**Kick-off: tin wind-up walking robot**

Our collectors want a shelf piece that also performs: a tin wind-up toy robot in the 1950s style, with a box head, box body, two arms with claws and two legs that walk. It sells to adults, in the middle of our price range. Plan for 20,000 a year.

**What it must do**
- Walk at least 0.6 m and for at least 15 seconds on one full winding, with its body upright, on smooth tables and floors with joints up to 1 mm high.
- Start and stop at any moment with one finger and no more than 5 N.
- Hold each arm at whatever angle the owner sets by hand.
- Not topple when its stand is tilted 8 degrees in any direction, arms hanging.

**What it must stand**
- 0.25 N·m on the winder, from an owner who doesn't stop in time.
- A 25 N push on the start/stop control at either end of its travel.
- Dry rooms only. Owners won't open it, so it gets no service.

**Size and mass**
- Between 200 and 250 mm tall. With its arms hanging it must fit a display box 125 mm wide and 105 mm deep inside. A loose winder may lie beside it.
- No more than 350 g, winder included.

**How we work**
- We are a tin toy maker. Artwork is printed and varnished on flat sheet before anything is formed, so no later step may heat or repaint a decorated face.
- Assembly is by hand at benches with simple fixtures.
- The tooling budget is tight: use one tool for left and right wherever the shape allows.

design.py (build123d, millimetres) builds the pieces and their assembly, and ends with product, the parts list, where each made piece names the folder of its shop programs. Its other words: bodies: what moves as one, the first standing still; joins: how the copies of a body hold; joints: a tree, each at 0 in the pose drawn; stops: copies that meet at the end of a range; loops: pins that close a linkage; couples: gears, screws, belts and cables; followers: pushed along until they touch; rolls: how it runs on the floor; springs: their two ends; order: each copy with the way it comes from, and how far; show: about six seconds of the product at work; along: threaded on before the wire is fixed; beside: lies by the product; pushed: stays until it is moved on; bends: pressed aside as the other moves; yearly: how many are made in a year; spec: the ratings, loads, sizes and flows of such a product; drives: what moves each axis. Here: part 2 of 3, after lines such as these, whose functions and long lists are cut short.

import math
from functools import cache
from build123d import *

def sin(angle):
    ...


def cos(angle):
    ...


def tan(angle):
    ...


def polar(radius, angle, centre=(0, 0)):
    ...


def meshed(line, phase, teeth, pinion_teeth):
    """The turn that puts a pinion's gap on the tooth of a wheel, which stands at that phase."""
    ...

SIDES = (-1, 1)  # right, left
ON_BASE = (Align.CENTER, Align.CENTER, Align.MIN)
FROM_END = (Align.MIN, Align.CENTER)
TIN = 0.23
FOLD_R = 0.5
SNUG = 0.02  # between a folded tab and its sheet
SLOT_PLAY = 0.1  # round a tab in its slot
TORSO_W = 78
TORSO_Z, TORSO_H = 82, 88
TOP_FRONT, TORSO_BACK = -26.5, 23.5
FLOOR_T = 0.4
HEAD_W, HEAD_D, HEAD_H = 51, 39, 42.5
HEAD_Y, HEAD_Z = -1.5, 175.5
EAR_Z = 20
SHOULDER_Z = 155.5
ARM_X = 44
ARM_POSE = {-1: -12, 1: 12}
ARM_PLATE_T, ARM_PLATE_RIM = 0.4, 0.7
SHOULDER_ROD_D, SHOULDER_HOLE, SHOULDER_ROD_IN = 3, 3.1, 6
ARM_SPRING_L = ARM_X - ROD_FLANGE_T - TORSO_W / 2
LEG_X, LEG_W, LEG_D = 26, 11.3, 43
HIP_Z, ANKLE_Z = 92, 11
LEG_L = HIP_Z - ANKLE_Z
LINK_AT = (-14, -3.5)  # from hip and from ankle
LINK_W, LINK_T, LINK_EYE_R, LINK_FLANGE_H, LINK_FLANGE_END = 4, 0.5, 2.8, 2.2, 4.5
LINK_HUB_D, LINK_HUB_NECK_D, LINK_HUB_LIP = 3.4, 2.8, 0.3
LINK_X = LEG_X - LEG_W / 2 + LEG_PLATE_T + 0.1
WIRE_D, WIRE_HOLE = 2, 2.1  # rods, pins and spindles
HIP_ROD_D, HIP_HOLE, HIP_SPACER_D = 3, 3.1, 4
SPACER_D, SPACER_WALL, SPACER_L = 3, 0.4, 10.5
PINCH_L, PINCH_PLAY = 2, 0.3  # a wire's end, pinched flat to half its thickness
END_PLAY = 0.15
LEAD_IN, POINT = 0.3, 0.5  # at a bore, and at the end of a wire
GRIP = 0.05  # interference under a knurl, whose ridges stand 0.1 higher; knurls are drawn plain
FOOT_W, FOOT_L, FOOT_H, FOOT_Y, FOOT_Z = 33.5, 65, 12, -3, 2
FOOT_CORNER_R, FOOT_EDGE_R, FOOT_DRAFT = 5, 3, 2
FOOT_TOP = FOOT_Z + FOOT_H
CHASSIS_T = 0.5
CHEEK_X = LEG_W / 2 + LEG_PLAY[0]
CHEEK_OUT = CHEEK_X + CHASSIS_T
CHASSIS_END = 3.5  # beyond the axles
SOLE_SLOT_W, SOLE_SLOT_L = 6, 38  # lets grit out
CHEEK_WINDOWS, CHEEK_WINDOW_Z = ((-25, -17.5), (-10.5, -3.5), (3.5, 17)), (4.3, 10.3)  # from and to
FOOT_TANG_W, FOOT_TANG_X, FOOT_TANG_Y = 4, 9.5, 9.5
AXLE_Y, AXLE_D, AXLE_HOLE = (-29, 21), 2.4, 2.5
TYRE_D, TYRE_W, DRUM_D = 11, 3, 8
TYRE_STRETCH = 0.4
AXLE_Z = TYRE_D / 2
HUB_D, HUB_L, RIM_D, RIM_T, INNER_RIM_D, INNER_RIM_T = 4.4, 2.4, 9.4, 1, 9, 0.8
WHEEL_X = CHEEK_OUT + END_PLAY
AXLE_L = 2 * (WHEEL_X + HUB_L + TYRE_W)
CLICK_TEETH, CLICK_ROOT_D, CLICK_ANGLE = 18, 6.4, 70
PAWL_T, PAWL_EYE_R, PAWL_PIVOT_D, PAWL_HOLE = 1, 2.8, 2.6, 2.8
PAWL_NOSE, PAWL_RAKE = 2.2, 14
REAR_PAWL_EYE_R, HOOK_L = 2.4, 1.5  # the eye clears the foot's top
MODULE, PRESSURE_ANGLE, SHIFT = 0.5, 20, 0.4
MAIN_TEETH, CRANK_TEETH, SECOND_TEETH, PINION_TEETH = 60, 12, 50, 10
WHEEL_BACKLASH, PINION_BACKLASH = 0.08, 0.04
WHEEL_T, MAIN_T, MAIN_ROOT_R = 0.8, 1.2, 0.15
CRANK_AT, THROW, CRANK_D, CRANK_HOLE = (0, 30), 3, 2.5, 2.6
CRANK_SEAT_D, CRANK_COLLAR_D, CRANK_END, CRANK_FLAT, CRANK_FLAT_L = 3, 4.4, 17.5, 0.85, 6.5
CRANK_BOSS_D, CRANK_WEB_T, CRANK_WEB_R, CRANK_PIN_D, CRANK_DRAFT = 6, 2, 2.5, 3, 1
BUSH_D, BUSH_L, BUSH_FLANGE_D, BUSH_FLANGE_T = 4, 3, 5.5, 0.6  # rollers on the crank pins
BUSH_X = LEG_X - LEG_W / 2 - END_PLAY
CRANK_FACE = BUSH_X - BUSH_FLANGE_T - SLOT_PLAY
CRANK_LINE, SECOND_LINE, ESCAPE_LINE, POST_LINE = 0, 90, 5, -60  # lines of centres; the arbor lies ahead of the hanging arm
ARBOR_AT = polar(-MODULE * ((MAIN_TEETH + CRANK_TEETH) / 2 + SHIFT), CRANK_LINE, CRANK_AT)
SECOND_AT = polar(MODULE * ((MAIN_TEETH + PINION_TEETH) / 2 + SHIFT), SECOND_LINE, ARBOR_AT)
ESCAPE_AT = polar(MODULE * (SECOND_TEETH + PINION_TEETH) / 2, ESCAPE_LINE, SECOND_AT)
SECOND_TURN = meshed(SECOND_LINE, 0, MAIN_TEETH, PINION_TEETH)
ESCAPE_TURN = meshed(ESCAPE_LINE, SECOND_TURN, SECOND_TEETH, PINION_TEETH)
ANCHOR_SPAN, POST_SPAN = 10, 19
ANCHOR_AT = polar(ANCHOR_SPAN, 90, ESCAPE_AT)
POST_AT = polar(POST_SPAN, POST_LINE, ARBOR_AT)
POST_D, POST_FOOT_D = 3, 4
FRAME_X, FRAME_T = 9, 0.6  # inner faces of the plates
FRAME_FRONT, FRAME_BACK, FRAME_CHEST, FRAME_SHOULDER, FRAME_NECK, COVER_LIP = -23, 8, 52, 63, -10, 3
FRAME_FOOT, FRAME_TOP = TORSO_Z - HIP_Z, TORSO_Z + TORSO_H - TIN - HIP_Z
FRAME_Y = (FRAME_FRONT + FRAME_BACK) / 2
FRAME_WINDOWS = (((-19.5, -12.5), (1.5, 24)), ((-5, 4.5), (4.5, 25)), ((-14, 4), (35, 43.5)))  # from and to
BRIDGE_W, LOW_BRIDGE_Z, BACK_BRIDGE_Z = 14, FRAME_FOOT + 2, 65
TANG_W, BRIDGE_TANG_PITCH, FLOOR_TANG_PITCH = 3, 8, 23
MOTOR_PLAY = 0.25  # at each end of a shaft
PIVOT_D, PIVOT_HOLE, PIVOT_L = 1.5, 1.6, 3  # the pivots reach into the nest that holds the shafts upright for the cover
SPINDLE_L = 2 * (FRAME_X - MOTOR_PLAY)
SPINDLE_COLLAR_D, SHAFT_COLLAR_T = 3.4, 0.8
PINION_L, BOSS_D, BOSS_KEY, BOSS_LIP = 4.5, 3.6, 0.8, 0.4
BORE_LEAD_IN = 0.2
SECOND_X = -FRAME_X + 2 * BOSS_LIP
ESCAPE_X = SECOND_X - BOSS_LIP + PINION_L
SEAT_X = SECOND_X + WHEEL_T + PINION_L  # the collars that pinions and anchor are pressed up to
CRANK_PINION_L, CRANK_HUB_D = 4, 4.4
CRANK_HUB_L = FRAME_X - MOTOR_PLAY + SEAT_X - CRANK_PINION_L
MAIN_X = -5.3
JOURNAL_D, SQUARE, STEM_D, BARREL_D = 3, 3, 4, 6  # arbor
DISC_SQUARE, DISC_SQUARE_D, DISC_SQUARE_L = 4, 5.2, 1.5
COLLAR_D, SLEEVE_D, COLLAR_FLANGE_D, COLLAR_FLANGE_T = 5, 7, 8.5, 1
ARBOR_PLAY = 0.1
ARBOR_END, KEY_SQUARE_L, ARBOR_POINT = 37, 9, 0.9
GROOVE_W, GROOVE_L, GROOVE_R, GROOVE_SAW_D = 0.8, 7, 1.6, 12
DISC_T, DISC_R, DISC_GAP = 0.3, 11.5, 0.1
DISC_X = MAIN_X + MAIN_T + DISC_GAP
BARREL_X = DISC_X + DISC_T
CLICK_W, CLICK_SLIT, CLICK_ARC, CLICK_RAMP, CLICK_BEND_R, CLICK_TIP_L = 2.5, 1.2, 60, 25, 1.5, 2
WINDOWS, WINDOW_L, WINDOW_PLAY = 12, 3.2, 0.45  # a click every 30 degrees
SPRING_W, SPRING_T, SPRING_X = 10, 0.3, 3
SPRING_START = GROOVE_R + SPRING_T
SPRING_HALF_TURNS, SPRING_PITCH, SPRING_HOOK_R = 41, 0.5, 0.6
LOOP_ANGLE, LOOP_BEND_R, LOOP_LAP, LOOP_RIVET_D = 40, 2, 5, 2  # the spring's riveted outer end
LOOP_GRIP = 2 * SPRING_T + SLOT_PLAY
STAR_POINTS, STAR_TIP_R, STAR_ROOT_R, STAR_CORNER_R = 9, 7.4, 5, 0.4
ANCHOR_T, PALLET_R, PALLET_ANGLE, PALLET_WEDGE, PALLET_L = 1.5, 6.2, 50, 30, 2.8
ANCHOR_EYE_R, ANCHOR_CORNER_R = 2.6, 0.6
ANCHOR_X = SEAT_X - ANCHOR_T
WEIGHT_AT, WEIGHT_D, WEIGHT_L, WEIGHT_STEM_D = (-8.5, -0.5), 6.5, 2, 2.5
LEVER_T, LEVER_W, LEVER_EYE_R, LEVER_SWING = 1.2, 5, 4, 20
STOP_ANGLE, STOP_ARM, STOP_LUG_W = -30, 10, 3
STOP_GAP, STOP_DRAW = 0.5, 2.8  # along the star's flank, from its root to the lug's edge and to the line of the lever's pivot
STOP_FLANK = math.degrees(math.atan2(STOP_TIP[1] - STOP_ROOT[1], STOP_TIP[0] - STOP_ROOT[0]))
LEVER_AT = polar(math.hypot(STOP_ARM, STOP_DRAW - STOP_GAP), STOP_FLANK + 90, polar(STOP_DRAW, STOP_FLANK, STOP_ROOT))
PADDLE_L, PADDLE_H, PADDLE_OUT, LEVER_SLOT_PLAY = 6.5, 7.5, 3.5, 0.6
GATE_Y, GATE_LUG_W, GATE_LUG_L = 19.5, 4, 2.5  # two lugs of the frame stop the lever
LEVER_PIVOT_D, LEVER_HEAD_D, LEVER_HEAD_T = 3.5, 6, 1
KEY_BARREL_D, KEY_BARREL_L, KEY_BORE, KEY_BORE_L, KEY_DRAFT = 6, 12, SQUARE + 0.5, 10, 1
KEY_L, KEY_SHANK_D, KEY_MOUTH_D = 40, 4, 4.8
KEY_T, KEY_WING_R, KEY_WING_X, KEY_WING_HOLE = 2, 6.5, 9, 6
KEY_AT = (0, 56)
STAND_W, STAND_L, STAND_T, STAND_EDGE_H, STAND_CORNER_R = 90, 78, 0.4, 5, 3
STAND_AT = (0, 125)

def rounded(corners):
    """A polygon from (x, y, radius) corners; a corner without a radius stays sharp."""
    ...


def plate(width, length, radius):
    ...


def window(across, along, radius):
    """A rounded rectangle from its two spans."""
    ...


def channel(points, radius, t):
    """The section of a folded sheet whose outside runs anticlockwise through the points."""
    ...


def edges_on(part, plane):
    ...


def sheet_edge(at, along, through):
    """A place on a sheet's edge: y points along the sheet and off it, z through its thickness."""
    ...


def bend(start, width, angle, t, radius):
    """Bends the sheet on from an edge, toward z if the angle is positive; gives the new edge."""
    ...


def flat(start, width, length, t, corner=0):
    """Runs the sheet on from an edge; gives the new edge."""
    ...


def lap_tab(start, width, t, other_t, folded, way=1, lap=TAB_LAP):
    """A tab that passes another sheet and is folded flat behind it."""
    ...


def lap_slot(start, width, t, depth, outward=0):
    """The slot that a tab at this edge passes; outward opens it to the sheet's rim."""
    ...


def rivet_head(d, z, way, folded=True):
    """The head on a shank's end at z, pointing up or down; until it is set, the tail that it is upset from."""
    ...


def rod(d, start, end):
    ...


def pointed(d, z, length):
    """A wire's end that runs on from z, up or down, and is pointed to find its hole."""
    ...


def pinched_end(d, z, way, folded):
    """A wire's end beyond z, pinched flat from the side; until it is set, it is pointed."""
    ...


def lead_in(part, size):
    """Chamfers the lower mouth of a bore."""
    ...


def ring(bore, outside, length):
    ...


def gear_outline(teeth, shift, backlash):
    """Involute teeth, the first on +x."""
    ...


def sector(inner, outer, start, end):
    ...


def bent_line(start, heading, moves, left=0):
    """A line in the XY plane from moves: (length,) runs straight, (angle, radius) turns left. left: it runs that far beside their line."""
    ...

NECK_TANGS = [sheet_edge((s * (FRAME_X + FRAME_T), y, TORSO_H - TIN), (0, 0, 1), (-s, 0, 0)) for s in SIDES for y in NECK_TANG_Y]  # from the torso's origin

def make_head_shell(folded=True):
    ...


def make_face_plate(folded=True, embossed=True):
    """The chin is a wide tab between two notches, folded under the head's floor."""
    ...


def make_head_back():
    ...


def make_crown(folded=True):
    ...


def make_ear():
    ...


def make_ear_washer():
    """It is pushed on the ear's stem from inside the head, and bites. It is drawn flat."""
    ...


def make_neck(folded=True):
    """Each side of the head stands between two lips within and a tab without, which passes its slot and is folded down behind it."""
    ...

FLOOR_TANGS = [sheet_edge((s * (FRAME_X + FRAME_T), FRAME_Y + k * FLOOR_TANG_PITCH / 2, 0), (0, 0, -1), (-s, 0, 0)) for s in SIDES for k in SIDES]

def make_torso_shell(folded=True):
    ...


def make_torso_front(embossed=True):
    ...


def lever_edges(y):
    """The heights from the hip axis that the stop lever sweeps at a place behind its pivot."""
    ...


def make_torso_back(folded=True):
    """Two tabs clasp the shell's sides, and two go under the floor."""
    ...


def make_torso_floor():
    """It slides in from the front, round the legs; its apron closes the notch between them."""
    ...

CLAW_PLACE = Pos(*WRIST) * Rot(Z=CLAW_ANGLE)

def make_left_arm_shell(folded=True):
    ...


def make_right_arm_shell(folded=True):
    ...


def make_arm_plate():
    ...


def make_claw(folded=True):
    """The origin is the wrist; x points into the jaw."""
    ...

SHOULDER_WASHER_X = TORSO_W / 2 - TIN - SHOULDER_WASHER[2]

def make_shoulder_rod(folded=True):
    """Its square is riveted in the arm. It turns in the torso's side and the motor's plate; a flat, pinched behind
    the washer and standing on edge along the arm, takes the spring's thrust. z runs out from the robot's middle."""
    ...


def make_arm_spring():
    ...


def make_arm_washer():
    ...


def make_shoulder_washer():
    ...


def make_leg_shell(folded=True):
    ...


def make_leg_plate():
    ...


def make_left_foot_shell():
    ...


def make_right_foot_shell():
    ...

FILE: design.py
@cache
def make_foot_chassis(folded=True):
    """Its tangs are joggled out from the leg, so that a tool on the foot's top folds them inward."""
    top, front, rear = FOOT_TOP - TIN, AXLE_Y[0] - CHASSIS_END, AXLE_Y[1] + CHASSIS_END
    with BuildPart() as part:
        section = channel([(-CHEEK_OUT, top), (-CHEEK_OUT, FOOT_Z), (CHEEK_OUT, FOOT_Z), (CHEEK_OUT, top)], CHASSIS_T, CHASSIS_T)
        extrude(Plane.XZ * section, FOOT_L, both=True)
        with BuildSketch(Plane.YZ):
            add(rounded([(front, 0), (rear, 0), (rear, top, 2 * FOOT_EDGE_R), (front, top, 2 * FOOT_EDGE_R)]))
            with Locations((0, ANKLE_Z), (LINK_AT[0], ANKLE_Z + LINK_AT[1])):
                Circle(WIRE_HOLE / 2, mode=Mode.SUBTRACT)
            with Locations(*((y, AXLE_Z) for y in AXLE_Y)):
                Circle(AXLE_HOLE / 2, mode=Mode.SUBTRACT)
            add([window(span, CHEEK_WINDOW_Z, 1.5) for span in CHEEK_WINDOWS], mode=Mode.SUBTRACT)
            with Locations(*((k * FOOT_TANG_Y, top) for k in SIDES)):
                Rectangle(FOOT_TANG_W + 4 * CHASSIS_T, 8 * CHASSIS_T, mode=Mode.SUBTRACT)
        extrude(amount=FOOT_W, both=True, mode=Mode.INTERSECT)
        with BuildSketch(Plane.XY.offset(FOOT_Z)):
            with Locations((0, sum(AXLE_Y) / 2)):
                SlotOverall(SOLE_SLOT_L, SOLE_SLOT_W, rotation=90)
        extrude(amount=CHASSIS_T, mode=Mode.SUBTRACT)
        for s in SIDES:
            for k in SIDES:
                start = flat(sheet_edge((s * CHEEK_X, k * FOOT_TANG_Y, top - 4 * CHASSIS_T), (0, 0, 1), (s, 0, 0)), FOOT_TANG_W, CHASSIS_T, CHASSIS_T)
                start = flat(bend(start, FOOT_TANG_W, 90, CHASSIS_T, CHASSIS_T), FOOT_TANG_W, FOOT_TANG_X - CHEEK_OUT - 2 * CHASSIS_T, CHASSIS_T)
                lap_tab(bend(start, FOOT_TANG_W, -90, CHASSIS_T, CHASSIS_T), FOOT_TANG_W, CHASSIS_T, TIN, folded, way=-1)
    return part.part


# From here on each piece's z is its axis, which lies along the robot's x


@cache
def make_link():
    """A channel, so that a push under the toe doesn't buckle it."""
    length = LEG_L - 2 * LINK_FLANGE_END
    with BuildPart() as part:
        with BuildSketch():
            with Locations((0, -LEG_L / 2)):
                Rectangle(LINK_W, LEG_L)
            for y, d in ((0, WIRE_HOLE), (-LEG_L, LINK_HUB_NECK_D + 2 * SNUG)):
                with Locations((0, y)):
                    Circle(LINK_EYE_R)
                    Circle(d / 2, mode=Mode.SUBTRACT)
        extrude(amount=LINK_T)
        for s in SIDES:
            start = bend(sheet_edge((s * LINK_W / 2, -LEG_L / 2, 0), (s, 0, 0), (0, 0, 1)), length, 90, LINK_T, LINK_T)
            flat(start, length, LINK_FLANGE_H - 2 * LINK_T, LINK_T, LINK_T)
    return part.part


LINK_HUB_NECK_L = LINK_T + LINK_HUB_LIP * (LINK_HUB_D**2 - WIRE_HOLE**2) / (LINK_HUB_NECK_D**2 - WIRE_HOLE**2)  # before it is staked


@cache
def make_link_hub(folded=True):
    """It is staked in the link's lower eye, and keeps the link in its place between the cheeks of the foot."""
    with BuildPart() as part:
        rod(LINK_HUB_D, 0, SPACER_L)
        rod(LINK_HUB_NECK_D, -LINK_T if folded else -LINK_HUB_NECK_L, 0)
        if folded:
            rod(LINK_HUB_D, -LINK_T - LINK_HUB_LIP, -LINK_T)
        Hole(WIRE_HOLE / 2)
        chamfer(edges_on(part, Plane.XY.offset(SPACER_L)).sort_by(SortBy.RADIUS)[0], LEAD_IN)
    return part.part


def pinched_rod(d, half, folded):
    """The pinching dies take their places from the rod's ends, so its length sets the end play."""
    with BuildPart() as part:
        rod(d, -half, half)
        for s in SIDES:
            pinched_end(d, s * half, s, folded)
    return part.part


HIP_ROD_END = LEG_X + LEG_W / 2 + PINCH_PLAY
LINK_ROD_END = LINK_X + LINK_T + PINCH_PLAY
PIN_END = CHEEK_OUT + END_PLAY
PAWL_SEAT_END = CHEEK_OUT + PAWL_T + 2 * END_PLAY


@cache
def make_hip_rod(folded=True):
    return pinched_rod(HIP_ROD_D, HIP_ROD_END, folded)


@cache
def make_link_rod(folded=True):
    return pinched_rod(WIRE_D, LINK_ROD_END, folded)


@cache
def make_link_pin(folded=True):
    """It serves at the link and at the ankle. Its shoulder is a pawl's pivot."""
    with BuildPart() as part:
        rod(WIRE_D, -PIN_END, CHEEK_OUT)
        rod(PAWL_PIVOT_D, CHEEK_OUT, PAWL_SEAT_END)
        rivet_head(PAWL_PIVOT_D, PAWL_SEAT_END, 1)
        pinched_end(WIRE_D, -PIN_END, -1, folded)
    return part.part


@cache
def make_spacer():
    return ring(SPACER_D - 2 * SPACER_WALL, SPACER_D, SPACER_L)


@cache
def make_hip_spacer():
    return ring(HIP_SPACER_D - 2 * SPACER_WALL, HIP_SPACER_D, SPACER_L)


@cache
def make_axle():
    """Its ends are reduced, so that their knurls pass the bearings."""
    with BuildPart() as part:
        Cylinder(WIRE_D / 2, AXLE_L)
        chamfer(part.edges().filter_by(GeomType.CIRCLE), LEAD_IN)
        Cylinder(AXLE_D / 2, 2 * WHEEL_X)
    return part.part


def wheel(hub):
    """The tyre lies between two rims, with the hub's outline inside. The axle is pressed to the floor of the bore."""
    with BuildPart() as part:
        extrude(hub, HUB_L)
        rod(INNER_RIM_D, HUB_L - INNER_RIM_T, HUB_L)
        rod(DRUM_D, HUB_L, HUB_L + TYRE_W)
        rod(RIM_D, HUB_L + TYRE_W, HUB_L + TYRE_W + RIM_T)
        fillet(part.edges().filter_by(GeomType.CIRCLE).filter_by(lambda e: abs(e.radius - DRUM_D / 2) < 1e-3), LEAD_IN)
        with BuildSketch(Plane.XY.offset(HUB_L + TYRE_W + RIM_T)):
            Circle(DRUM_D / 2 - RIM_T)
            Circle(HUB_D / 2, mode=Mode.SUBTRACT)
        extrude(amount=-TYRE_W / 2, taper=FOOT_DRAFT, mode=Mode.SUBTRACT)
        fillet(edges_on(part, Plane.XY.offset(HUB_L + TYRE_W / 2 + RIM_T)), LEAD_IN)
        Cylinder((WIRE_D - GRIP) / 2, HUB_L + TYRE_W, align=ON_BASE, mode=Mode.SUBTRACT)
        lead_in(part, LEAD_IN)
    return part.part


@cache
def make_wheel():
    with BuildSketch() as hub:
        Circle(HUB_D / 2)
    return wheel(hub.sketch)


@cache
def make_ratchet_wheel():
    pitch = 360 / CLICK_TEETH
    tooth = ((CLICK_ROOT_D / 2, 0), (DRUM_D / 2 - SLOT_PLAY, 0), (DRUM_D / 2 - SLOT_PLAY, pitch / 8))
    return wheel(rounded([polar(r, CLICK_ANGLE + k * pitch + a) for k in range(CLICK_TEETH) for r, a in tooth]))


@cache
def make_tyre():
    return ring(DRUM_D - TYRE_STRETCH, TYRE_D, TYRE_W)


@cache
def make_pawl():
    """It falls into the ratchet by its own weight, and the load draws it further in."""
    axle = (AXLE_Y[0] - LINK_AT[0], AXLE_Z - ANKLE_Z - LINK_AT[1])
    tip = polar(CLICK_ROOT_D / 2, CLICK_ANGLE - 1, axle)
    with BuildPart() as part:
        with BuildSketch():
            add(rounded([(*tip, SLOT_PLAY), (*polar(3, PAWL_RAKE, tip), 2), (0, -PAWL_EYE_R), (0, PAWL_EYE_R), (*polar(PAWL_NOSE, CLICK_ANGLE - 1, tip), PAWL_T / 2)]))
            Circle(PAWL_EYE_R)
            Circle(PAWL_HOLE / 2, mode=Mode.SUBTRACT)
        extrude(amount=PAWL_T)
    return part.part


@cache
def make_rear_pawl():
    """It reaches back from the ankle and hooks over the ratchet, which pulls on it and draws it further in."""
    tip = polar(CLICK_ROOT_D / 2, CLICK_ANGLE - 1, (AXLE_Y[1], AXLE_Z - ANKLE_Z))
    heel, crook = polar(PAWL_NOSE, PAWL_RAKE, tip), polar(HOOK_L, CLICK_ANGLE - 1, tip)
    with BuildPart() as part:
        with BuildSketch():
            add(rounded([(*tip, SLOT_PLAY), (*heel, PAWL_T / 2), (heel[0], PAWL_T / 2, PAWL_T), (0, PAWL_T / 2), (0, -1.5 * PAWL_T), (*crook, LEAD_IN)]))
            Circle(REAR_PAWL_EYE_R)
            Circle(PAWL_HOLE / 2, mode=Mode.SUBTRACT)
        extrude(amount=PAWL_T)
    return part.part


# Motor: the plates have the robot's axes, with the origin midway between the hips

BRIDGE_TANGS = [sheet_edge((FRAME_X, FRAME_Y + k * BRIDGE_TANG_PITCH / 2, LOW_BRIDGE_Z), (1, 0, 0), (0, 0, 1)) for k in SIDES]
BRIDGE_TANGS += [sheet_edge((FRAME_X, FRAME_BACK + 2 * FRAME_T, BACK_BRIDGE_Z + k * BRIDGE_TANG_PITCH / 2), (1, 0, 0), (0, -1, 0)) for k in SIDES]


def frame_plate(side, arbor_d, folded):
    """A side of the motor. It reaches from the floor to the neck, and has two tangs for each."""
    corners = [(FRAME_FRONT, FRAME_FOOT, 1.5), (FRAME_BACK, FRAME_FOOT, 1.5), (FRAME_BACK, FRAME_TOP, 0.5), (FRAME_NECK, FRAME_TOP, 1.5),
               (FRAME_NECK, FRAME_SHOULDER, 5), (FRAME_FRONT, FRAME_CHEST, 3)]
    with BuildSketch(Plane.YZ.offset(side * FRAME_X)) as outline:
        add(rounded(corners))
        add([window(*spans, 2) for spans in FRAME_WINDOWS], mode=Mode.SUBTRACT)
        with Locations((0, SHOULDER_Z - HIP_Z)):
            Circle(SHOULDER_HOLE / 2 + SLOT_PLAY / 2, mode=Mode.SUBTRACT)
        holes = {HIP_HOLE: [(0, 0)], CRANK_HOLE: [CRANK_AT], WIRE_HOLE: [LINK_AT, POST_AT], PIVOT_HOLE: [SECOND_AT, ESCAPE_AT, ANCHOR_AT]}
        for d, places in (*holes.items(), (arbor_d + ARBOR_PLAY, [ARBOR_AT])):
            with Locations(*places):
                Circle(d / 2, mode=Mode.SUBTRACT)
    extrude(outline.sketch, FRAME_T, dir=(side, 0, 0))
    for starts, sheets in ((FLOOR_TANGS, FLOOR_T), (NECK_TANGS, 2 * TIN)):
        for start in starts:
            if start.origin.X * side > 0:
                lap_tab(Plane(Pos(0, 0, FRAME_FOOT) * start.location), TANG_W, FRAME_T, sheets, folded)


@cache
def make_motor_frame(folded=True):
    """The right plate; two bridges reach across to the cover, and two lugs stop the lever."""
    outside = -FRAME_X - FRAME_T
    low, high = lever_edges(GATE_Y + 2 * FRAME_T)
    lugs = low - SNUG - GATE_LUG_W / 2, high + SNUG + GATE_LUG_W / 2
    bridges = sheet_edge((outside, FRAME_Y, LOW_BRIDGE_Z + 2 * FRAME_T), (0, 0, -1), (1, 0, 0)), sheet_edge((outside, FRAME_BACK, BACK_BRIDGE_Z), (0, 1, 0), (1, 0, 0))
    with BuildPart() as part:
        frame_plate(-1, JOURNAL_D, folded)
        with BuildSketch(Plane.YZ.offset(outside)):
            with Locations((FRAME_BACK, sum(lugs) / 2)):
                Rectangle(GATE_Y - FRAME_BACK, lugs[1] - lugs[0] + GATE_LUG_W, align=FROM_END)
        extrude(amount=FRAME_T)
        with BuildSketch(Plane.YZ.offset(outside)):
            with Locations(LEVER_AT):
                Circle(WIRE_HOLE / 2)
        extrude(amount=FRAME_T, mode=Mode.SUBTRACT)
        with Locations(bridges[0].location):
            Box(BRIDGE_W + 4 * FRAME_T, 10 * FRAME_T, 4 * FRAME_T, align=(Align.CENTER, Align.MIN, Align.CENTER), mode=Mode.SUBTRACT)
        for start in bridges:
            flat(bend(start, BRIDGE_W, 90, FRAME_T, FRAME_T), BRIDGE_W, 2 * FRAME_X - FRAME_T, FRAME_T)
        for start in BRIDGE_TANGS:
            lap_tab(start, TANG_W, FRAME_T, FRAME_T, folded)
        for z in lugs:
            start = bend(sheet_edge((outside, GATE_Y, z), (0, 1, 0), (1, 0, 0)), GATE_LUG_W, 90, FRAME_T, FRAME_T)
            flat(start, GATE_LUG_W, GATE_LUG_L, FRAME_T, FRAME_T)
    return part.part


@cache
def make_motor_cover(folded=True):
    with BuildPart() as part:
        frame_plate(1, STEM_D, folded)
        lip = Pos(FRAME_BACK, BACK_BRIDGE_Z) * plate(2 * COVER_LIP, BRIDGE_W + 2, 1.5)
        extrude(Plane.YZ.offset(FRAME_X) * lip, FRAME_T, dir=(1, 0, 0))
        for start in BRIDGE_TANGS:
            lap_slot(start, TANG_W, FRAME_T, 2 * FRAME_T)
    return part.part


DISC_SEAT, BARREL_END = BARREL_X - DISC_SQUARE_L, FRAME_X - MOTOR_PLAY


@cache
def make_arbor():
    """From the right: journal for plate and collar, square for the ratchet disc, grooved barrel, stem, pointed key square."""
    key_square = ARBOR_END - KEY_SQUARE_L
    with BuildPart() as part:
        pointed(JOURNAL_D, DISC_SEAT, -BARREL_END - PIVOT_L - DISC_SEAT)
        rod(DISC_SQUARE_D, DISC_SEAT, BARREL_X)
        rod(BARREL_D, BARREL_X, BARREL_END)
        rod(STEM_D, BARREL_END, ARBOR_END)
        chamfer(part.edges().sort_by(Axis.Z)[-1], ARBOR_POINT)
        for z, length, side in ((DISC_SEAT, DISC_SQUARE_L, DISC_SQUARE), (key_square, KEY_SQUARE_L, SQUARE)):
            with BuildSketch(Plane.XY.offset(z)):
                Circle(BARREL_D)
                Rectangle(side, side, mode=Mode.SUBTRACT)
            extrude(amount=length, mode=Mode.SUBTRACT)
        with BuildSketch(Plane.XZ):
            with Locations((GROOVE_R + GROOVE_SAW_D / 2, SPRING_X)):
                SlotCenterToCenter(GROOVE_L, GROOVE_SAW_D, rotation=90)
        extrude(amount=GROOVE_W / 2, both=True, mode=Mode.SUBTRACT)
    return part.part


def mainspring_moves():
    """The strip's middle line in three parts: the hook in the arbor's groove, half turns that grow, and the loop round the post."""
    tail = BARREL_D / 2 - SPRING_HOOK_R / 2
    first = math.hypot(tail, SPRING_HOOK_R) + SPRING_HOOK_R
    leaves = math.degrees(math.atan2(SPRING_HOOK_R, tail))
    radii = [first + k * SPRING_PITCH / 2 for k in range(SPRING_HALF_TURNS + 1)]
    centre = polar(SPRING_PITCH / 2 * (SPRING_HALF_TURNS % 2), leaves + 180)
    post, eye = Vector(polar(POST_SPAN, POST_LINE)) - Vector(centre), POST_D / 2 + SPRING_T / 2 + SLOT_PLAY / 2
    parts = math.degrees(math.atan2(post.Y, post.X) - math.acos((radii[-1] - eye) / post.length))
    last = (parts - leaves - 180 * SPRING_HALF_TURNS) % 360
    run = math.sqrt(post.length**2 - (radii[-1] - eye) ** 2)
    slant = (eye * (1 + cos(LOOP_ANGLE)) - LOOP_BEND_R * (1 - cos(LOOP_ANGLE)) + SPRING_T - LOOP_GRIP) / sin(LOOP_ANGLE)
    return ([(tail - SPRING_START,), (90 + leaves, SPRING_HOOK_R)], [*((180, r) for r in radii[:-1]), (last, radii[-1])],
            [(run,), (180, eye), (LOOP_ANGLE, eye), (slant,), (-LOOP_ANGLE, LOOP_BEND_R), (LOOP_LAP,)])


@cache
def loop_seat():
    """The outer face of the spring's riveted lap; z points out of the coil."""
    line = bent_line((SPRING_START, 0), 0, sum(mainspring_moves(), []))
    end, way = line @ 1, line % 1
    out = Vector(0, 0, 1).cross(way)
    return Plane(end - way * LOOP_LAP / 2 + out * (LOOP_GRIP - SPRING_T / 2), x_dir=way, z_dir=out)


@cache
def make_mainspring():
    with BuildPart() as part:
        with BuildSketch():
            with BuildLine():
                sides = [bent_line((SPRING_START, s * SPRING_T / 2), 0, sum(mainspring_moves(), []), s * SPRING_T / 2) for s in SIDES]
                add(sides)
                for end in (0, 1):
                    Line(sides[0] @ end, sides[1] @ end)
            make_face()
        extrude(amount=SPRING_W / 2, both=True)
        with Locations(loop_seat().offset(-SPRING_T)):
            Cylinder(WIRE_HOLE / 2, 3 * SPRING_T, mode=Mode.SUBTRACT)
    return part.part


@cache
def make_spring_rivet():
    grip, head_r, head_h = LOOP_GRIP, 1.75 * LOOP_RIVET_D / 2, 0.6 * LOOP_RIVET_D
    with BuildPart() as part:
        with BuildSketch(Plane.XZ):
            with BuildLine():
                Polyline((head_r, 0), (LOOP_RIVET_D / 2, 0), (LOOP_RIVET_D / 2, -grip), (head_r, -grip))
                TangentArc((0, head_h), (head_r, 0), tangent=(1, 0))
                TangentArc((0, -grip - head_h), (head_r, -grip), tangent=(1, 0))
                Line((0, head_h), (0, -grip - head_h))
            make_face()
        revolve(axis=Axis.Z)
    return part.part


CLICK_R = DISC_R - CLICK_W / 2
CLICK_REACH = (CLICK_BEND_R + DISC_T) * sin(CLICK_RAMP) + CLICK_TIP_L * cos(CLICK_RAMP)


@cache
def make_ratchet_disc():
    """Two spring arms, whose tips are bent into the main wheel's windows, slip in winding and drive in running."""
    inner = DISC_R - CLICK_W
    with BuildPart() as part:
        with BuildSketch():
            Circle(DISC_R)
            RectangleRounded(DISC_SQUARE + ARBOR_PLAY, DISC_SQUARE + ARBOR_PLAY, FOLD_R, mode=Mode.SUBTRACT)
            with PolarLocations(0, 2):
                add([sector(inner - CLICK_SLIT, inner, -CLICK_ARC, 0), sector(inner - CLICK_SLIT, DISC_R + 1, 0, CLICK_RAMP)], mode=Mode.SUBTRACT)
        extrude(amount=DISC_T)
        for s in SIDES:
            start = bend(sheet_edge((s * CLICK_R, 0, 0), (0, s, 0), (0, 0, 1)), CLICK_W, -CLICK_RAMP, DISC_T, CLICK_BEND_R)
            flat(start, CLICK_W, CLICK_TIP_L, DISC_T)
    return part.part


@cache
def make_main_wheel():
    root, wall = MODULE * (MAIN_TEETH / 2 - 1.25), CLICK_REACH + SNUG
    with BuildPart() as part:
        with BuildSketch() as outline:
            add(gear_outline(MAIN_TEETH, 0, WHEEL_BACKLASH))
            fillet(outline.vertices().filter_by(lambda v: math.hypot(v.X, v.Y) < root + SNUG), MAIN_ROOT_R)
            Circle(SLEEVE_D / 2 + ARBOR_PLAY / 2, mode=Mode.SUBTRACT)
            with PolarLocations(0, WINDOWS):
                add(window((DISC_R - CLICK_W - WINDOW_PLAY, DISC_R + WINDOW_PLAY), (wall - WINDOW_L, wall), WINDOW_PLAY), mode=Mode.SUBTRACT)
        extrude(amount=MAIN_T)
    return part.part


SLEEVE_L = MAIN_T + DISC_GAP + ARBOR_PLAY / 2
COLLAR_L = DISC_X + BARREL_END
COLLAR_POCKET = (DISC_SQUARE_D + 2 * ARBOR_PLAY, DISC_SQUARE_L - DISC_T + LEAD_IN)  # diameter and depth, round the square


@cache
def make_arbor_collar():
    """It is pressed on until its sleeve clamps the ratchet disc to the barrel. The main wheel turns on the sleeve."""
    with BuildPart() as part:
        rod(SLEEVE_D, 0, SLEEVE_L)
        chamfer(part.edges().sort_by(Axis.Z)[0], END_PLAY)
        rod(COLLAR_FLANGE_D, SLEEVE_L, SLEEVE_L + COLLAR_FLANGE_T)
        rod(COLLAR_D, 0, COLLAR_L)
        Hole((JOURNAL_D - GRIP) / 2)
        Cylinder(COLLAR_POCKET[0] / 2, COLLAR_POCKET[1], align=ON_BASE, mode=Mode.SUBTRACT)
        chamfer(edges_on(part, Plane.XY.offset(COLLAR_POCKET[1])).sort_by(SortBy.RADIUS)[0], LEAD_IN)
    return part.part


POST_STEP = SPRING_X - SPRING_W / 2 - MOTOR_PLAY


@cache
def make_spring_post(folded=True):
    """A pillar, riveted to the frame before the spring goes on and to the cover after it. Its step keeps the loop off the gears."""
    with BuildPart() as part:
        rod(POST_FOOT_D, -FRAME_X, POST_STEP)
        rod(POST_D, POST_STEP, FRAME_X)
        chamfer(part.edges().sort_by(Axis.Z)[-1], END_PLAY)
        rod(WIRE_D, -FRAME_X - FRAME_T, FRAME_X + FRAME_T)
        for s in SIDES:
            if folded:
                rivet_head(WIRE_D, s * (FRAME_X + FRAME_T), s)
            else:
                pointed(WIRE_D, s * (FRAME_X + FRAME_T), s * WIRE_D)
    return part.part


def keyed_seat(play=0):
    """A pinion's boss with the keys that staking swells into its wheel."""
    with BuildSketch(mode=Mode.PRIVATE) as seat:
        Circle(BOSS_D / 2 + play)
        Rectangle(BOSS_D + BOSS_KEY, BOSS_KEY + 2 * play)
    return seat.sketch


@cache
def make_pinion(folded=True):
    bore, top = WIRE_D - GRIP, PINION_L + WHEEL_T
    lip = BOSS_D + BOSS_KEY
    upset = (BOSS_LIP * math.pi / 4 * (lip**2 - bore**2) + WHEEL_T * BOSS_KEY**2) / (math.pi / 4 * (BOSS_D**2 - bore**2))
    with BuildPart() as part:
        extrude(gear_outline(PINION_TEETH, SHIFT, PINION_BACKLASH), PINION_L)
        if folded:
            extrude(Plane.XY.offset(PINION_L) * keyed_seat(), WHEEL_T)
            rod(lip, top, top + BOSS_LIP)
        else:
            rod(BOSS_D, PINION_L, top + upset)
        Hole(bore / 2)
        mouths = part.edges().filter_by(GeomType.CIRCLE).filter_by(lambda e: abs(e.radius - bore / 2) < 1e-3)
        chamfer(mouths, BORE_LEAD_IN)
    return part.part


@cache
def make_crank_pinion():
    with BuildPart() as part:
        extrude(gear_outline(CRANK_TEETH, SHIFT, PINION_BACKLASH), CRANK_PINION_L)
        rod(CRANK_HUB_D, -CRANK_HUB_L, 0)
        Hole((CRANK_SEAT_D - GRIP) / 2)
        chamfer(edges_on(part, Plane.XY.offset(CRANK_PINION_L)).sort_by(SortBy.LENGTH)[-1], BORE_LEAD_IN)
    return part.part


@cache
def make_second_wheel():
    with BuildPart() as part:
        with BuildSketch():
            add(gear_outline(SECOND_TEETH, -SHIFT, WHEEL_BACKLASH))
            add(keyed_seat(SNUG), mode=Mode.SUBTRACT)
        extrude(amount=WHEEL_T)
    return part.part


@cache
def make_escape_wheel():
    star = [(*polar(STAR_TIP_R if k % 2 else STAR_ROOT_R, STOP_ANGLE - ESCAPE_TURN + 180 * k / STAR_POINTS), STAR_CORNER_R) for k in range(2 * STAR_POINTS)]
    with BuildPart() as part:
        with BuildSketch():
            add(rounded(star))
            add(keyed_seat(SNUG), mode=Mode.SUBTRACT)
        extrude(amount=WHEEL_T)
    return part.part


@cache
def make_anchor():
    """The star's points throw its two pallets out in turn, and its weight sets the pace."""
    out = 90 - PALLET_ANGLE
    tip = polar(PALLET_R, out, (0, -ANCHOR_SPAN))
    heel, corner = polar(PALLET_L, out - PALLET_WEDGE, tip), ANCHOR_CORNER_R
    half = [(ANCHOR_EYE_R, -ANCHOR_EYE_R + SLOT_PLAY, 2), (*polar(PALLET_L, out + PALLET_WEDGE, tip), corner), (*tip, STAR_CORNER_R), (*heel, corner), (heel[0] + 1, -ANCHOR_EYE_R, 2), (ANCHOR_EYE_R, ANCHOR_EYE_R, 2)]
    with BuildPart() as part:
        with BuildSketch():
            add(rounded(half + [(-x, y, r) for x, y, r in half[::-1]]))
            with Locations(WEIGHT_AT):
                Circle(WEIGHT_D / 2)
                Circle(WEIGHT_STEM_D / 2 + SLOT_PLAY / 2, mode=Mode.SUBTRACT)
            Circle((WIRE_D - GRIP) / 2, mode=Mode.SUBTRACT)
        extrude(amount=ANCHOR_T)
        chamfer(edges_on(part, Plane.XY.offset(ANCHOR_T)).filter_by(lambda e: e.is_closed).sort_by(SortBy.RADIUS)[0], BORE_LEAD_IN)
    return part.part


@cache
def make_anchor_weight(folded=True):
    with BuildPart() as part:
        rod(WEIGHT_D, 0, WEIGHT_L)
        fillet(part.edges().sort_by(Axis.Z)[-1], FOLD_R)
        rod(WEIGHT_STEM_D, -ANCHOR_T, 0)
        rivet_head(WEIGHT_STEM_D, -ANCHOR_T, -1, folded)
    return part.part


@cache
def make_spindle():
    """A pinion or the anchor is pressed over its knurl, up to its collar."""
    with BuildPart() as part:
        Cylinder(WIRE_D / 2, SPINDLE_L)
        chamfer(part.edges().filter_by(GeomType.CIRCLE), 2 * GRIP)
        for s in SIDES:
            pointed(PIVOT_D, s * SPINDLE_L / 2, s * PIVOT_L)
        rod(SPINDLE_COLLAR_D, SEAT_X, SEAT_X + SHAFT_COLLAR_T)
    return part.part


@cache
def make_crankshaft():
    """A straight shaft with a knurled seat and a collar for its pinion. A flat at each end, on opposite sides, sets the cranks half a turn apart."""
    with BuildPart() as part:
        Cylinder(CRANK_D / 2, 2 * CRANK_END)
        chamfer(part.edges().filter_by(GeomType.CIRCLE), LEAD_IN)
        Cylinder(CRANK_SEAT_D / 2, SPINDLE_L - 2 * MOTOR_PLAY)
        rod(CRANK_COLLAR_D, SEAT_X, SEAT_X + SHAFT_COLLAR_T)
        with Locations(*((0, s * (CRANK_FLAT + CRANK_D / 2), s * CRANK_END) for s in SIDES)):
            Box(CRANK_D, CRANK_D, 2 * CRANK_FLAT_L, mode=Mode.SUBTRACT)
    return part.part

@cache
def make_crank():
    """It is pressed on until the shaft meets the floor of its bore; its boss is the shaft's thrust face. z runs out from the robot's middle."""
    boss, bore = FRAME_X + FRAME_T + MOTOR_PLAY, (CRANK_D - GRIP) / 2
    flat_start = CRANK_END - CRANK_FLAT_L + LEAD_IN
    with BuildPart() as part:
        with BuildSketch(Plane.XY.offset(CRANK_FACE)):
            Circle(CRANK_BOSS_D / 2)
        extrude(amount=boss - CRANK_FACE, taper=CRANK_DRAFT)
        with BuildSketch(Plane.XY.offset(CRANK_FACE)):
            SlotCenterPoint((0, THROW / 2), (0, THROW), 2 * CRANK_WEB_R)
        extrude(amount=-CRANK_WEB_T)
        with Locations((0, THROW)):
            rod(CRANK_PIN_D, CRANK_FACE, BUSH_X + BUSH_L + LEAD_IN)
        chamfer(part.edges().sort_by(Axis.Z)[-1], LEAD_IN)
        with Locations((0, 0, boss)):
            Cylinder(bore, flat_start - boss, align=ON_BASE, mode=Mode.SUBTRACT)
        lead_in(part, LEAD_IN)
        with BuildSketch(Plane.XY.offset(flat_start)):
            Circle(bore)
            split(bisect_by=Plane.XZ.offset(GRIP / 2 - CRANK_FLAT))
        extrude(amount=CRANK_END - flat_start, mode=Mode.SUBTRACT)
    return part.part


@cache
def make_crank_bush():
    """It rolls in the leg's slot; its flange is shut in between the crank and the leg."""
    with BuildPart() as part:
        rod(BUSH_D, 0, BUSH_L)
        chamfer(part.edges().sort_by(Axis.Z)[-1], BORE_LEAD_IN)
        rod(BUSH_FLANGE_D, -BUSH_FLANGE_T, 0)
        Hole((CRANK_PIN_D + SLOT_PLAY) / 2)
        lead_in(part, LEAD_IN)
    return part.part


@cache
def make_stop_lever():
    """Up, the motor runs. Down, the lug goes edge first into a gap of the star, like a wedge, and its face meets the flank
    squarely; the thrust passes inside the pivot, so the spring's torque draws the lug in."""
    tip = TORSO_BACK + PADDLE_OUT + PADDLE_L - LEVER_AT[0]
    heading = STOP_FLANK - 90
    root = STOP_ARM - 2 * LEVER_T
    arm = Rot(Z=heading) * Pos(0, STOP_GAP - STOP_DRAW + STOP_LUG_W / 2)
    with BuildPart() as part:
        with BuildSketch():
            Circle(LEVER_EYE_R)
            low, paddle = -LEVER_W / 2, PADDLE_H / 2.5
            add(rounded([(0, low), (tip, low, paddle), (tip, low + PADDLE_H, paddle), (tip - PADDLE_L + 1, low + PADDLE_H, 2), (tip - PADDLE_L - 1, -low, 1), (0, -low)]))
            with Locations(arm):
                Rectangle(root, STOP_LUG_W, align=FROM_END)
            Circle(LEVER_PIVOT_D / 2 + SLOT_PLAY / 2, mode=Mode.SUBTRACT)
        extrude(amount=LEVER_T)
        start = bend(sheet_edge((arm * Pos(root, 0)).position, (*polar(1, heading), 0), (0, 0, 1)), STOP_LUG_W, 90, LEVER_T, LEVER_T)
        flat(start, STOP_LUG_W, FRAME_X + ESCAPE_X + 2.5 * WHEEL_T - 2 * LEVER_T, LEVER_T, LEVER_T / 2)
    return part.part


@cache
def make_lever_rivet(folded=True):
    """Its shoulder sets the length of the lever's friction spring."""
    seat = LEVER_T + ARM_SPRING_L
    with BuildPart() as part:
        rod(LEVER_HEAD_D, seat, seat + LEVER_HEAD_T)
        fillet(part.edges().sort_by(Axis.Z)[-1], FOLD_R)
        rod(LEVER_PIVOT_D, 0, seat)
        chamfer(part.edges().sort_by(Axis.Z)[0], END_PLAY)
        rod(WIRE_D, -FRAME_T, 0)
        rivet_head(WIRE_D, -FRAME_T, -1, folded)
    return part.part


@cache
def make_key():
    """Two wings on a shank, whose socket takes the arbor's 3 mm square; the shank points along -y."""
    step = KEY_BARREL_L - KEY_L
    outline = [(0, -KEY_L), (KEY_BARREL_D / 2, -KEY_L, LEAD_IN), (KEY_BARREL_D / 2, step), (KEY_SHANK_D / 2, step + KEY_T), (KEY_SHANK_D / 2, 0, FOLD_R), (0, 0)]
    with BuildPart() as part:
        revolve(rounded(outline), Axis.Y)
        with BuildSketch():
            with GridLocations(2 * KEY_WING_X, 0, 2, 1):
                Circle(KEY_WING_R)
            Rectangle(2 * KEY_WING_X, KEY_WING_R)
            fillet(vertices().filter_by(lambda v: abs(v.X) < KEY_WING_X), KEY_T / 2)
            with GridLocations(2 * KEY_WING_X, 0, 2, 1):
                Circle(KEY_WING_HOLE / 2, mode=Mode.SUBTRACT)
        extrude(amount=KEY_T / 2, both=True)
        add(key_socket(), mode=Mode.SUBTRACT)
    return part.part


@cache
def key_socket():
    """The square with its funnel, which catches whatever the hole in the torso lets in."""
    with BuildPart(Plane((0, -KEY_L, 0), x_dir=(1, 0, 0), z_dir=(0, 1, 0)), mode=Mode.PRIVATE) as socket:
        Cone(KEY_MOUTH_D / 2, 0, KEY_MOUTH_D / 2 / tan(35), align=ON_BASE)
        with BuildSketch(*socket.workplanes):
            RectangleRounded(KEY_BORE, KEY_BORE, FOLD_R)
        extrude(amount=KEY_BORE_L, taper=KEY_DRAFT)
    return socket.part


@cache
def make_stand():
    """A plate under the feet, folded up in front. The origin is the middle of its underside."""
    front = (0, -STAND_L / 2, 0)
    with BuildPart() as part:
        flat(sheet_edge(front, (0, 1, 0), (0, 0, 1)), STAND_W, STAND_L, STAND_T, STAND_CORNER_R)
        start = bend(sheet_edge(front, (0, -1, 0), (0, 0, 1)), STAND_W, 90, STAND_T, STAND_T)
        flat(start, STAND_W, STAND_EDGE_H - 2 * STAND_T, STAND_T, STAND_CORNER_R)
    return part.part


# Places


def across(x, at=(0, 0), turn=0, way=1):
    """Lays a piece's z along the robot's x, at (y, z); way -1 turns it over."""
    return Location(Plane((x, *at), x_dir=(0, *polar(1, turn)), z_dir=(way, 0, 0)))


TORSO, HEAD, MOTOR = Pos(0, 0, TORSO_Z), Pos(0, HEAD_Y, HEAD_Z), Pos(0, 0, HIP_Z)
ARM = {s: across(s * (ARM_X + ARM_PLATE_T), (0, SHOULDER_Z), ARM_POSE[s]) for s in SIDES}
FOOT = {s: Pos(s * LEG_X, 0) for s in SIDES}
LINK_PIN_AT = (LINK_AT[0], ANKLE_Z + LINK_AT[1])
WHEEL_SEATS = [(s, y, k) for s in SIDES for y in AXLE_Y for k in SIDES]
KEY_LEAN = math.degrees(math.asin((KEY_SHANK_D - KEY_T) / 2 / (KEY_WING_X + KEY_WING_R)))
KEY_DIP = math.degrees(math.atan((KEY_BARREL_D - KEY_SHANK_D) / 2 / (KEY_L - KEY_BARREL_L - FOLD_R)))
SHOULDER = {s: across(0, (0, SHOULDER_Z), ARM_POSE[s], s) for s in SIDES}
SPRING = MOTOR * across(SPRING_X, ARBOR_AT)
CLICK_SEATS = [(s, y, 1) for s in SIDES for y in AXLE_Y]

if __name__ == "__main__":
    assembly = Compound(children=[
        TORSO * make_torso_shell(),  # Torso shell-1
        TORSO * make_torso_front(),  # Torso front-1
        TORSO * make_torso_back(),  # Torso back-1
        TORSO * make_torso_floor(),  # Torso floor-1
        HEAD * make_head_shell(),  # Head shell-1
        HEAD * make_face_plate(),  # Face-1
        HEAD * Rot(Z=180) * make_head_back(),  # Head back-1
        HEAD * make_crown(),  # Crown-1
        HEAD * make_neck(),  # Neck-1
        *[HEAD * across(s * HEAD_W / 2, (0, EAR_Z), way=s) * make_ear() for s in SIDES],  # Ear
        *[HEAD * across(s * (HEAD_W / 2 - TIN), (0, EAR_Z), way=-s) * make_ear_washer() for s in SIDES],  # Ear washer
        ARM[-1] * make_right_arm_shell(),  # Right arm shell-1
        ARM[1] * make_left_arm_shell(),  # Left arm shell-1
        *[ARM[s] * Pos(0, 0, ARM_PLATE_T * (s < 0)) * make_arm_plate() for s in SIDES],  # Arm plate
        *[ARM[s] * CLAW_PLACE * Rot(X=180 * (s < 0)) * make_claw() for s in SIDES],  # Claw
        *[SHOULDER[s] * make_shoulder_rod() for s in SIDES],  # Shoulder rod
        *[SHOULDER[s] * Pos(0, 0, TORSO_W / 2) * make_arm_spring() for s in SIDES],  # Arm spring
        *[SHOULDER[s] * Pos(0, 0, ARM_X + ARM_PLATE_T) * make_arm_washer() for s in SIDES],  # Arm washer
        *[SHOULDER[s] * Pos(0, 0, SHOULDER_WASHER_X) * make_shoulder_washer() for s in SIDES],  # Shoulder washer
        MOTOR * make_motor_frame(),  # Motor frame-1
        MOTOR * make_motor_cover(),  # Motor cover-1
        MOTOR * across(0, ARBOR_AT) * make_arbor(),  # Arbor-1
        SPRING * make_mainspring(),  # Mainspring-1
        SPRING * loop_seat().location * make_spring_rivet(),  # Spring rivet-1
        MOTOR * across(DISC_X, ARBOR_AT) * make_ratchet_disc(),  # Ratchet disc-1
        MOTOR * across(MAIN_X, ARBOR_AT) * make_main_wheel(),  # Main wheel-1
        MOTOR * across(DISC_X, ARBOR_AT, way=-1) * make_arbor_collar(),  # Arbor collar-1
        MOTOR * across(0, POST_AT) * make_spring_post(),  # Spring post-1
        MOTOR * across(0, CRANK_AT) * make_crankshaft(),  # Crankshaft-1
        MOTOR * across(SEAT_X - CRANK_PINION_L, CRANK_AT, meshed(CRANK_LINE, 0, MAIN_TEETH, CRANK_TEETH)) * make_crank_pinion(),  # Crank pinion-1
        *[MOTOR * across(0, CRANK_AT, way=s) * make_crank() for s in SIDES],  # Crank
        *[MOTOR * across(s * BUSH_X, (CRANK_AT[0], CRANK_AT[1] + s * THROW), way=s) * make_crank_bush() for s in SIDES],  # Crank bush
        *[MOTOR * across(0, at) * make_spindle() for at in (SECOND_AT, ESCAPE_AT, ANCHOR_AT)],  # Spindle
        MOTOR * across(SEAT_X, SECOND_AT, SECOND_TURN, -1) * make_pinion(),  # Pinion-1
        MOTOR * across(SECOND_X, SECOND_AT, SECOND_TURN) * make_second_wheel(),  # Second wheel-1
        MOTOR * across(ESCAPE_X - PINION_L, ESCAPE_AT, ESCAPE_TURN) * make_pinion(),  # Pinion-2
        MOTOR * across(ESCAPE_X, ESCAPE_AT, ESCAPE_TURN) * make_escape_wheel(),  # Escape wheel-1
        MOTOR * across(ANCHOR_X, ANCHOR_AT) * make_anchor(),  # Anchor-1
        MOTOR * across(SEAT_X, ANCHOR_AT) * Pos(*WEIGHT_AT) * make_anchor_weight(),  # Anchor weight-1
        MOTOR * across(-FRAME_X, LEVER_AT) * make_stop_lever(),  # Stop lever-1
        MOTOR * across(LEVER_T - FRAME_X, LEVER_AT) * make_arm_spring(),  # Lever spring-1
        MOTOR * across(-FRAME_X, LEVER_AT) * make_lever_rivet(),  # Lever rivet-1
        MOTOR * across(0) * make_hip_rod(),  # Hip rod-1
        MOTOR * across(0, LINK_AT) * make_link_rod(),  # Link rod-1
        *[MOTOR * across(s * (FRAME_X + FRAME_T + SLOT_PLAY), way=s) * make_hip_spacer() for s in SIDES],  # Hip spacer
        *[MOTOR * across(s * (FRAME_X + FRAME_T + SLOT_PLAY), LINK_AT, way=s) * make_spacer() for s in SIDES],  # Spacer
        *[FOOT[s] * Rot(Z=180 * (s < 0)) * make_leg_shell() for s in SIDES],  # Leg shell
        *[FOOT[s] * Rot(Z=180 * (s < 0)) * make_leg_plate() for s in SIDES],  # Leg plate
        *[MOTOR * across(s * LINK_X, LINK_AT, 180 * (s < 0), s) * make_link() for s in SIDES],  # Link
        *[across(s * (LINK_X + LINK_T), LINK_PIN_AT, way=s) * make_link_hub() for s in SIDES],  # Link hub
        FOOT[-1] * make_right_foot_shell(),  # Right foot shell-1
        FOOT[1] * make_left_foot_shell(),  # Left foot shell-1
        *[FOOT[s] * make_foot_chassis() for s in SIDES],  # Foot chassis
        *[FOOT[s] * across(0, (0, ANKLE_Z)) * make_link_pin() for s in SIDES],  # Ankle pin
        *[FOOT[s] * across(0, LINK_PIN_AT) * make_link_pin() for s in SIDES],  # Link pin
        *[FOOT[s] * across(CHEEK_OUT + END_PLAY, LINK_PIN_AT) * make_pawl() for s in SIDES],  # Pawl
        *[FOOT[s] * across(CHEEK_OUT + END_PLAY, (0, ANKLE_Z)) * make_rear_pawl() for s in SIDES],  # Rear pawl
        *[FOOT[s] * across(0, (y, AXLE_Z)) * make_axle() for s in SIDES for y in AXLE_Y],  # Axle
        *[FOOT[s] * across(k * WHEEL_X, (y, AXLE_Z), way=k) * make_ratchet_wheel() for s, y, k in CLICK_SEATS],  # Ratchet wheel
        *[FOOT[s] * across(k * WHEEL_X, (y, AXLE_Z), way=k) * make_wheel() for s, y, k in WHEEL_SEATS if (s, y, k) not in CLICK_SEATS],  # Wheel
        *[FOOT[s] * across(k * (WHEEL_X + HUB_L), (y, AXLE_Z), way=k) * make_tyre() for s, y, k in WHEEL_SEATS],  # Tyre
        Pos(*KEY_AT, KEY_SHANK_D / 2) * Rot(Z=90) * Rot(X=-KEY_DIP) * Rot(Y=KEY_LEAN) * make_key(),  # Key-1
        Pos(*STAND_AT) * make_stand(),  # Stand-1
    ])


# The product

RED, BLACK, ZINC = "#d43a22 paint", "#1e1c24 paint", "zinc steel"
BRIGHT = "nickel"
MILD_STEEL = "steel DC01"
TINPLATE = "steel DC01"
HARD_STRIP = "structural steel S355"
GALVANISED, WIRE, SPRING_STEEL, BRASS = "galvanised steel DX51D", "cold-heading steel C10C", "spring steel", "brass C260"
X, Y, Z = (1, 0, 0), (0, 1, 0), (0, 0, 1)
NAMES = {-1: "right", 1: "left"}
COPY = {-1: 1, 1: 2}
ROLLERS = {  # axle, then its two wheels with their tyres
    (-1, "front"): ("Axle-1", "Wheel-1", "Tyre-1", "Ratchet wheel-1", "Tyre-2"),
    (-1, "rear"): ("Axle-2", "Wheel-2", "Tyre-3", "Ratchet wheel-2", "Tyre-4"),
    (1, "front"): ("Axle-3", "Wheel-3", "Tyre-5", "Ratchet wheel-3", "Tyre-6"),
    (1, "rear"): ("Axle-4", "Wheel-4", "Tyre-7", "Ratchet wheel-4", "Tyre-8"),
}


def made(material, finish, *names, **words):
    return {name: {"folder": name.lower().replace(" ", "_"), "material": material, "finish": finish, **words} for name in names}


def hinge(name, on, x, at, **words):
    return {"name": name, "type": "hinge", "on": on, "moves": name, "at": [x, *at], "axis": X, **words}


def in_motor(at):
    return at[0], HIP_Z + at[1]


def put(copies, way=None, travel=40, side=1):
    copies = [copies] if isinstance(copies, str) else copies
    return {"put": copies, "from": [side * v for v in way], "travel": travel} if way else {"put": copies}


def group(name, *steps):
    return {"group": name, "steps": list(steps)}


def side_name(s, piece):
    return f"{NAMES[s].capitalize()} {piece}-1"


def leg_steps(s):
    n, name = COPY[s], NAMES[s]
    rollers = [parts for (side, _), parts in ROLLERS.items() if side == s]
    tyres = [group(wheel, put(wheel), put(tyre, X, 10, -k)) for parts in rollers for wheel, tyre, k in ((*parts[1:3], -1), (*parts[3:5], 1))]
    return [*tyres, group(f"{name} link", put(f"Link-{n}"), put(f"Link hub-{n}", X, 10, s)),
            group(f"{name} shin", put(f"Leg plate-{n}"), put(f"@{name} link", X, 20, s), put(f"Leg shell-{n}", X, 20, s)),
            group(f"{name} pawl", put(f"Link pin-{n}"), put(f"Pawl-{n}", X, 20, -1)),
            group(f"{name} rear pawl", put(f"Ankle pin-{n}"), put(f"Rear pawl-{n}", X, 20, -1)),
            group(f"{name} leg", put(f"Foot chassis-{n}"), put([parts[0] for parts in rollers], X),
                  put(f"@{name} shin", Z, 20), put(f"@{name} rear pawl", X, 25), put(f"@{name} pawl", X, 25),
                  *(put(f"@{parts[i]}", X, 20, k) for parts in rollers for i, k in ((1, -1), (3, 1))),
                  put(side_name(s, "foot shell"), Z, 140))]


def arm_steps(s):
    """An arm is riveted and closed on the bench."""
    n = COPY[s]
    return group(f"{NAMES[s]} arm", put(f"Shoulder rod-{n}"), put(f"Arm spring-{n}", X, 45, -s),
                 *(put(copy, X, 20, s) for copy in (f"Arm plate-{n}", f"Arm washer-{n}", f"Claw-{n}", side_name(s, "arm shell"))))


product = {
    "name": "Clockwork tin robot",
    "yearly": 20000,
    "pieces": {
        **made(TINPLATE, RED, "Torso shell", "Torso back", "Crown", set=True),
        **made(TINPLATE, RED, "Torso front"),
        **made(TINPLATE, BRIGHT, "Head shell", "Face", "Neck", "Right arm shell", "Left arm shell", "Leg shell", set=True),
        **made(TINPLATE, BRIGHT, "Head back", "Arm plate"),
        **made("zinc", "zinc", "Key"),
        **made(TINPLATE, BLACK, "Right foot shell", "Left foot shell", "Stand"),
        **made("ABS", "#e0301a plastic", "Ear"),
        **made(MILD_STEEL, ZINC, "Claw", set=True),
        **made(GALVANISED, ZINC, "Motor frame", "Motor cover", "Foot chassis", set=True),
        **made(GALVANISED, ZINC, "Torso floor", "Leg plate", "Link", "Stop lever"),
        **made(HARD_STRIP, "steel", "Main wheel"),
        **made(MILD_STEEL, "steel", "Second wheel", "Escape wheel", "Anchor", "Pawl", "Rear pawl"),
        **made(WIRE, ZINC, "Shoulder rod", "Hip rod", "Link rod", "Link pin", "Lever rivet", "Anchor weight", set=True),
        **made(WIRE, ZINC, "Ankle pin", folder="link_pin", set=True),
        **made(WIRE, "steel", "Spring post", set=True),
        **made(WIRE, "steel", "Arbor", "Crankshaft", "Spindle", "Axle"),
        **made(BRASS, "brass", "Pinion", "Link hub", set=True),
        **made(BRASS, "brass", "Crank pinion", "Crank bush", "Arbor collar", "Spacer", "Hip spacer"),
        **made(SPRING_STEEL, "blackened steel", "Mainspring", "Ratchet disc", flexible=True),
        **made(SPRING_STEEL, "steel", "Arm spring", "Lever spring", folder="arm_spring"),
        **made("acetal (POM)", "black plastic", "Wheel", "Ratchet wheel", "Crank"),
        **made("rubber NR", "black rubber", "Tyre"),
        "Arm washer": {"bought": "large or penny washer ISO7093 M4, 12 x 1, zinc steel", "material": "mild steel", "finish": ZINC, "grams": 0.77},
        "Shoulder washer": {"bought": "ISO7089 M3"},
        "Ear washer": {"bought": "push-on spring washer for a 3 mm stem, 9 x 0.3, spring steel", "material": SPRING_STEEL, "finish": "steel", "grams": 0.13},
        "Spring rivet": {"bought": f"RIVET {LOOP_RIVET_D}x{LOOP_GRIP:g}"},
    },
    "bodies": {
        "torso": ["Torso shell-1"],
        "main wheel": ["Main wheel-1"],
        "arbor": ["Arbor-1", "Ratchet disc-1", "Arbor collar-1"],
        "crank": ["Crankshaft-1", "Crank pinion-1", "Crank-1", "Crank-2", "Crank bush-1", "Crank bush-2"],
        "second wheel": ["Spindle-1", "Pinion-1", "Second wheel-1"],
        "escape wheel": ["Spindle-2", "Pinion-2", "Escape wheel-1"],
        "anchor": ["Spindle-3", "Anchor-1", "Anchor weight-1"],
        "stop lever": ["Stop lever-1"],
        **{f"{NAMES[s]} arm": [f"Arm plate-{n}", side_name(s, "arm shell"), f"Claw-{n}", f"Shoulder rod-{n}", f"Arm washer-{n}"] for s, n in COPY.items()},
        **{f"{NAMES[s]} leg": [f"Leg plate-{n}", f"Leg shell-{n}"] for s, n in COPY.items()},
        **{f"{NAMES[s]} link": [f"Link-{n}", f"Link hub-{n}"] for s, n in COPY.items()},
        **{f"{NAMES[s]} foot": [f"Foot chassis-{n}", side_name(s, "foot shell"), f"Ankle pin-{n}", f"Link pin-{n}"] for s, n in COPY.items()},
        **{f"{NAMES[s]} pawl": [f"Pawl-{n}"] for s, n in COPY.items()},
        **{f"{NAMES[s]} rear pawl": [f"Rear pawl-{n}"] for s, n in COPY.items()},
        **{f"{NAMES[s]} {end} roller": list(parts) for (s, end), parts in ROLLERS.items()},
    },
    "joins": [
        *(["Torso shell-1", other, "stake"] for other in ("Torso front-1", "Torso floor-1")),
        ["Torso back-1", "Torso shell-1", "stake"],
        *(["Head shell-1", other, "stake"] for other in ("Face-1", "Head back-1")),
        *([other, "Head shell-1", "stake"] for other in ("Crown-1", "Neck-1")),
        *([f"Ear-{n}", f"Ear washer-{n}", "press"] for n in COPY.values()),  # the head's side is held between them
        ["Face-1", "Neck-1", "stake"],
        ["Motor frame-1", "Motor cover-1", "stake"],
        *(["Spring post-1", side, "stake"] for side in ("Motor frame-1", "Motor cover-1")),
        *([side, other, "stake"] for side in ("Motor frame-1", "Motor cover-1") for other in ("Torso floor-1", "Torso shell-1", "Neck-1")),
        ["Lever rivet-1", "Motor frame-1", "stake"],
        *(["Crankshaft-1", f"Crank-{n}", "press"] for n in COPY.values()),
        ["Crankshaft-1", "Crank pinion-1", "press"], ["Arbor-1", "Arbor collar-1", "press"],
        ["Spindle-1", "Pinion-1", "press"], ["Pinion-1", "Second wheel-1", "stake"],
        ["Spindle-2", "Pinion-2", "press"], ["Pinion-2", "Escape wheel-1", "stake"],
        ["Spindle-3", "Anchor-1", "press"], ["Anchor weight-1", "Anchor-1", "stake"],
        *([a, b, "stake"] for s, n in COPY.items() for a, b in (
            (side_name(s, "arm shell"), f"Arm plate-{n}"), (f"Claw-{n}", f"Arm plate-{n}"), (f"Leg shell-{n}", f"Leg plate-{n}"),
            (f"Shoulder rod-{n}", f"Arm washer-{n}"), (f"Shoulder rod-{n}", f"Arm plate-{n}"), (f"Link hub-{n}", f"Link-{n}"),
            (f"Foot chassis-{n}", side_name(s, "foot shell")), (f"Ankle pin-{n}", f"Foot chassis-{n}"), (f"Link pin-{n}", f"Foot chassis-{n}"))),
        *([parts[a], parts[b], "press"] for parts in ROLLERS.values() for a, b in ((0, 1), (1, 2), (0, 3), (3, 4))),  # the tyres are stretched on
    ],
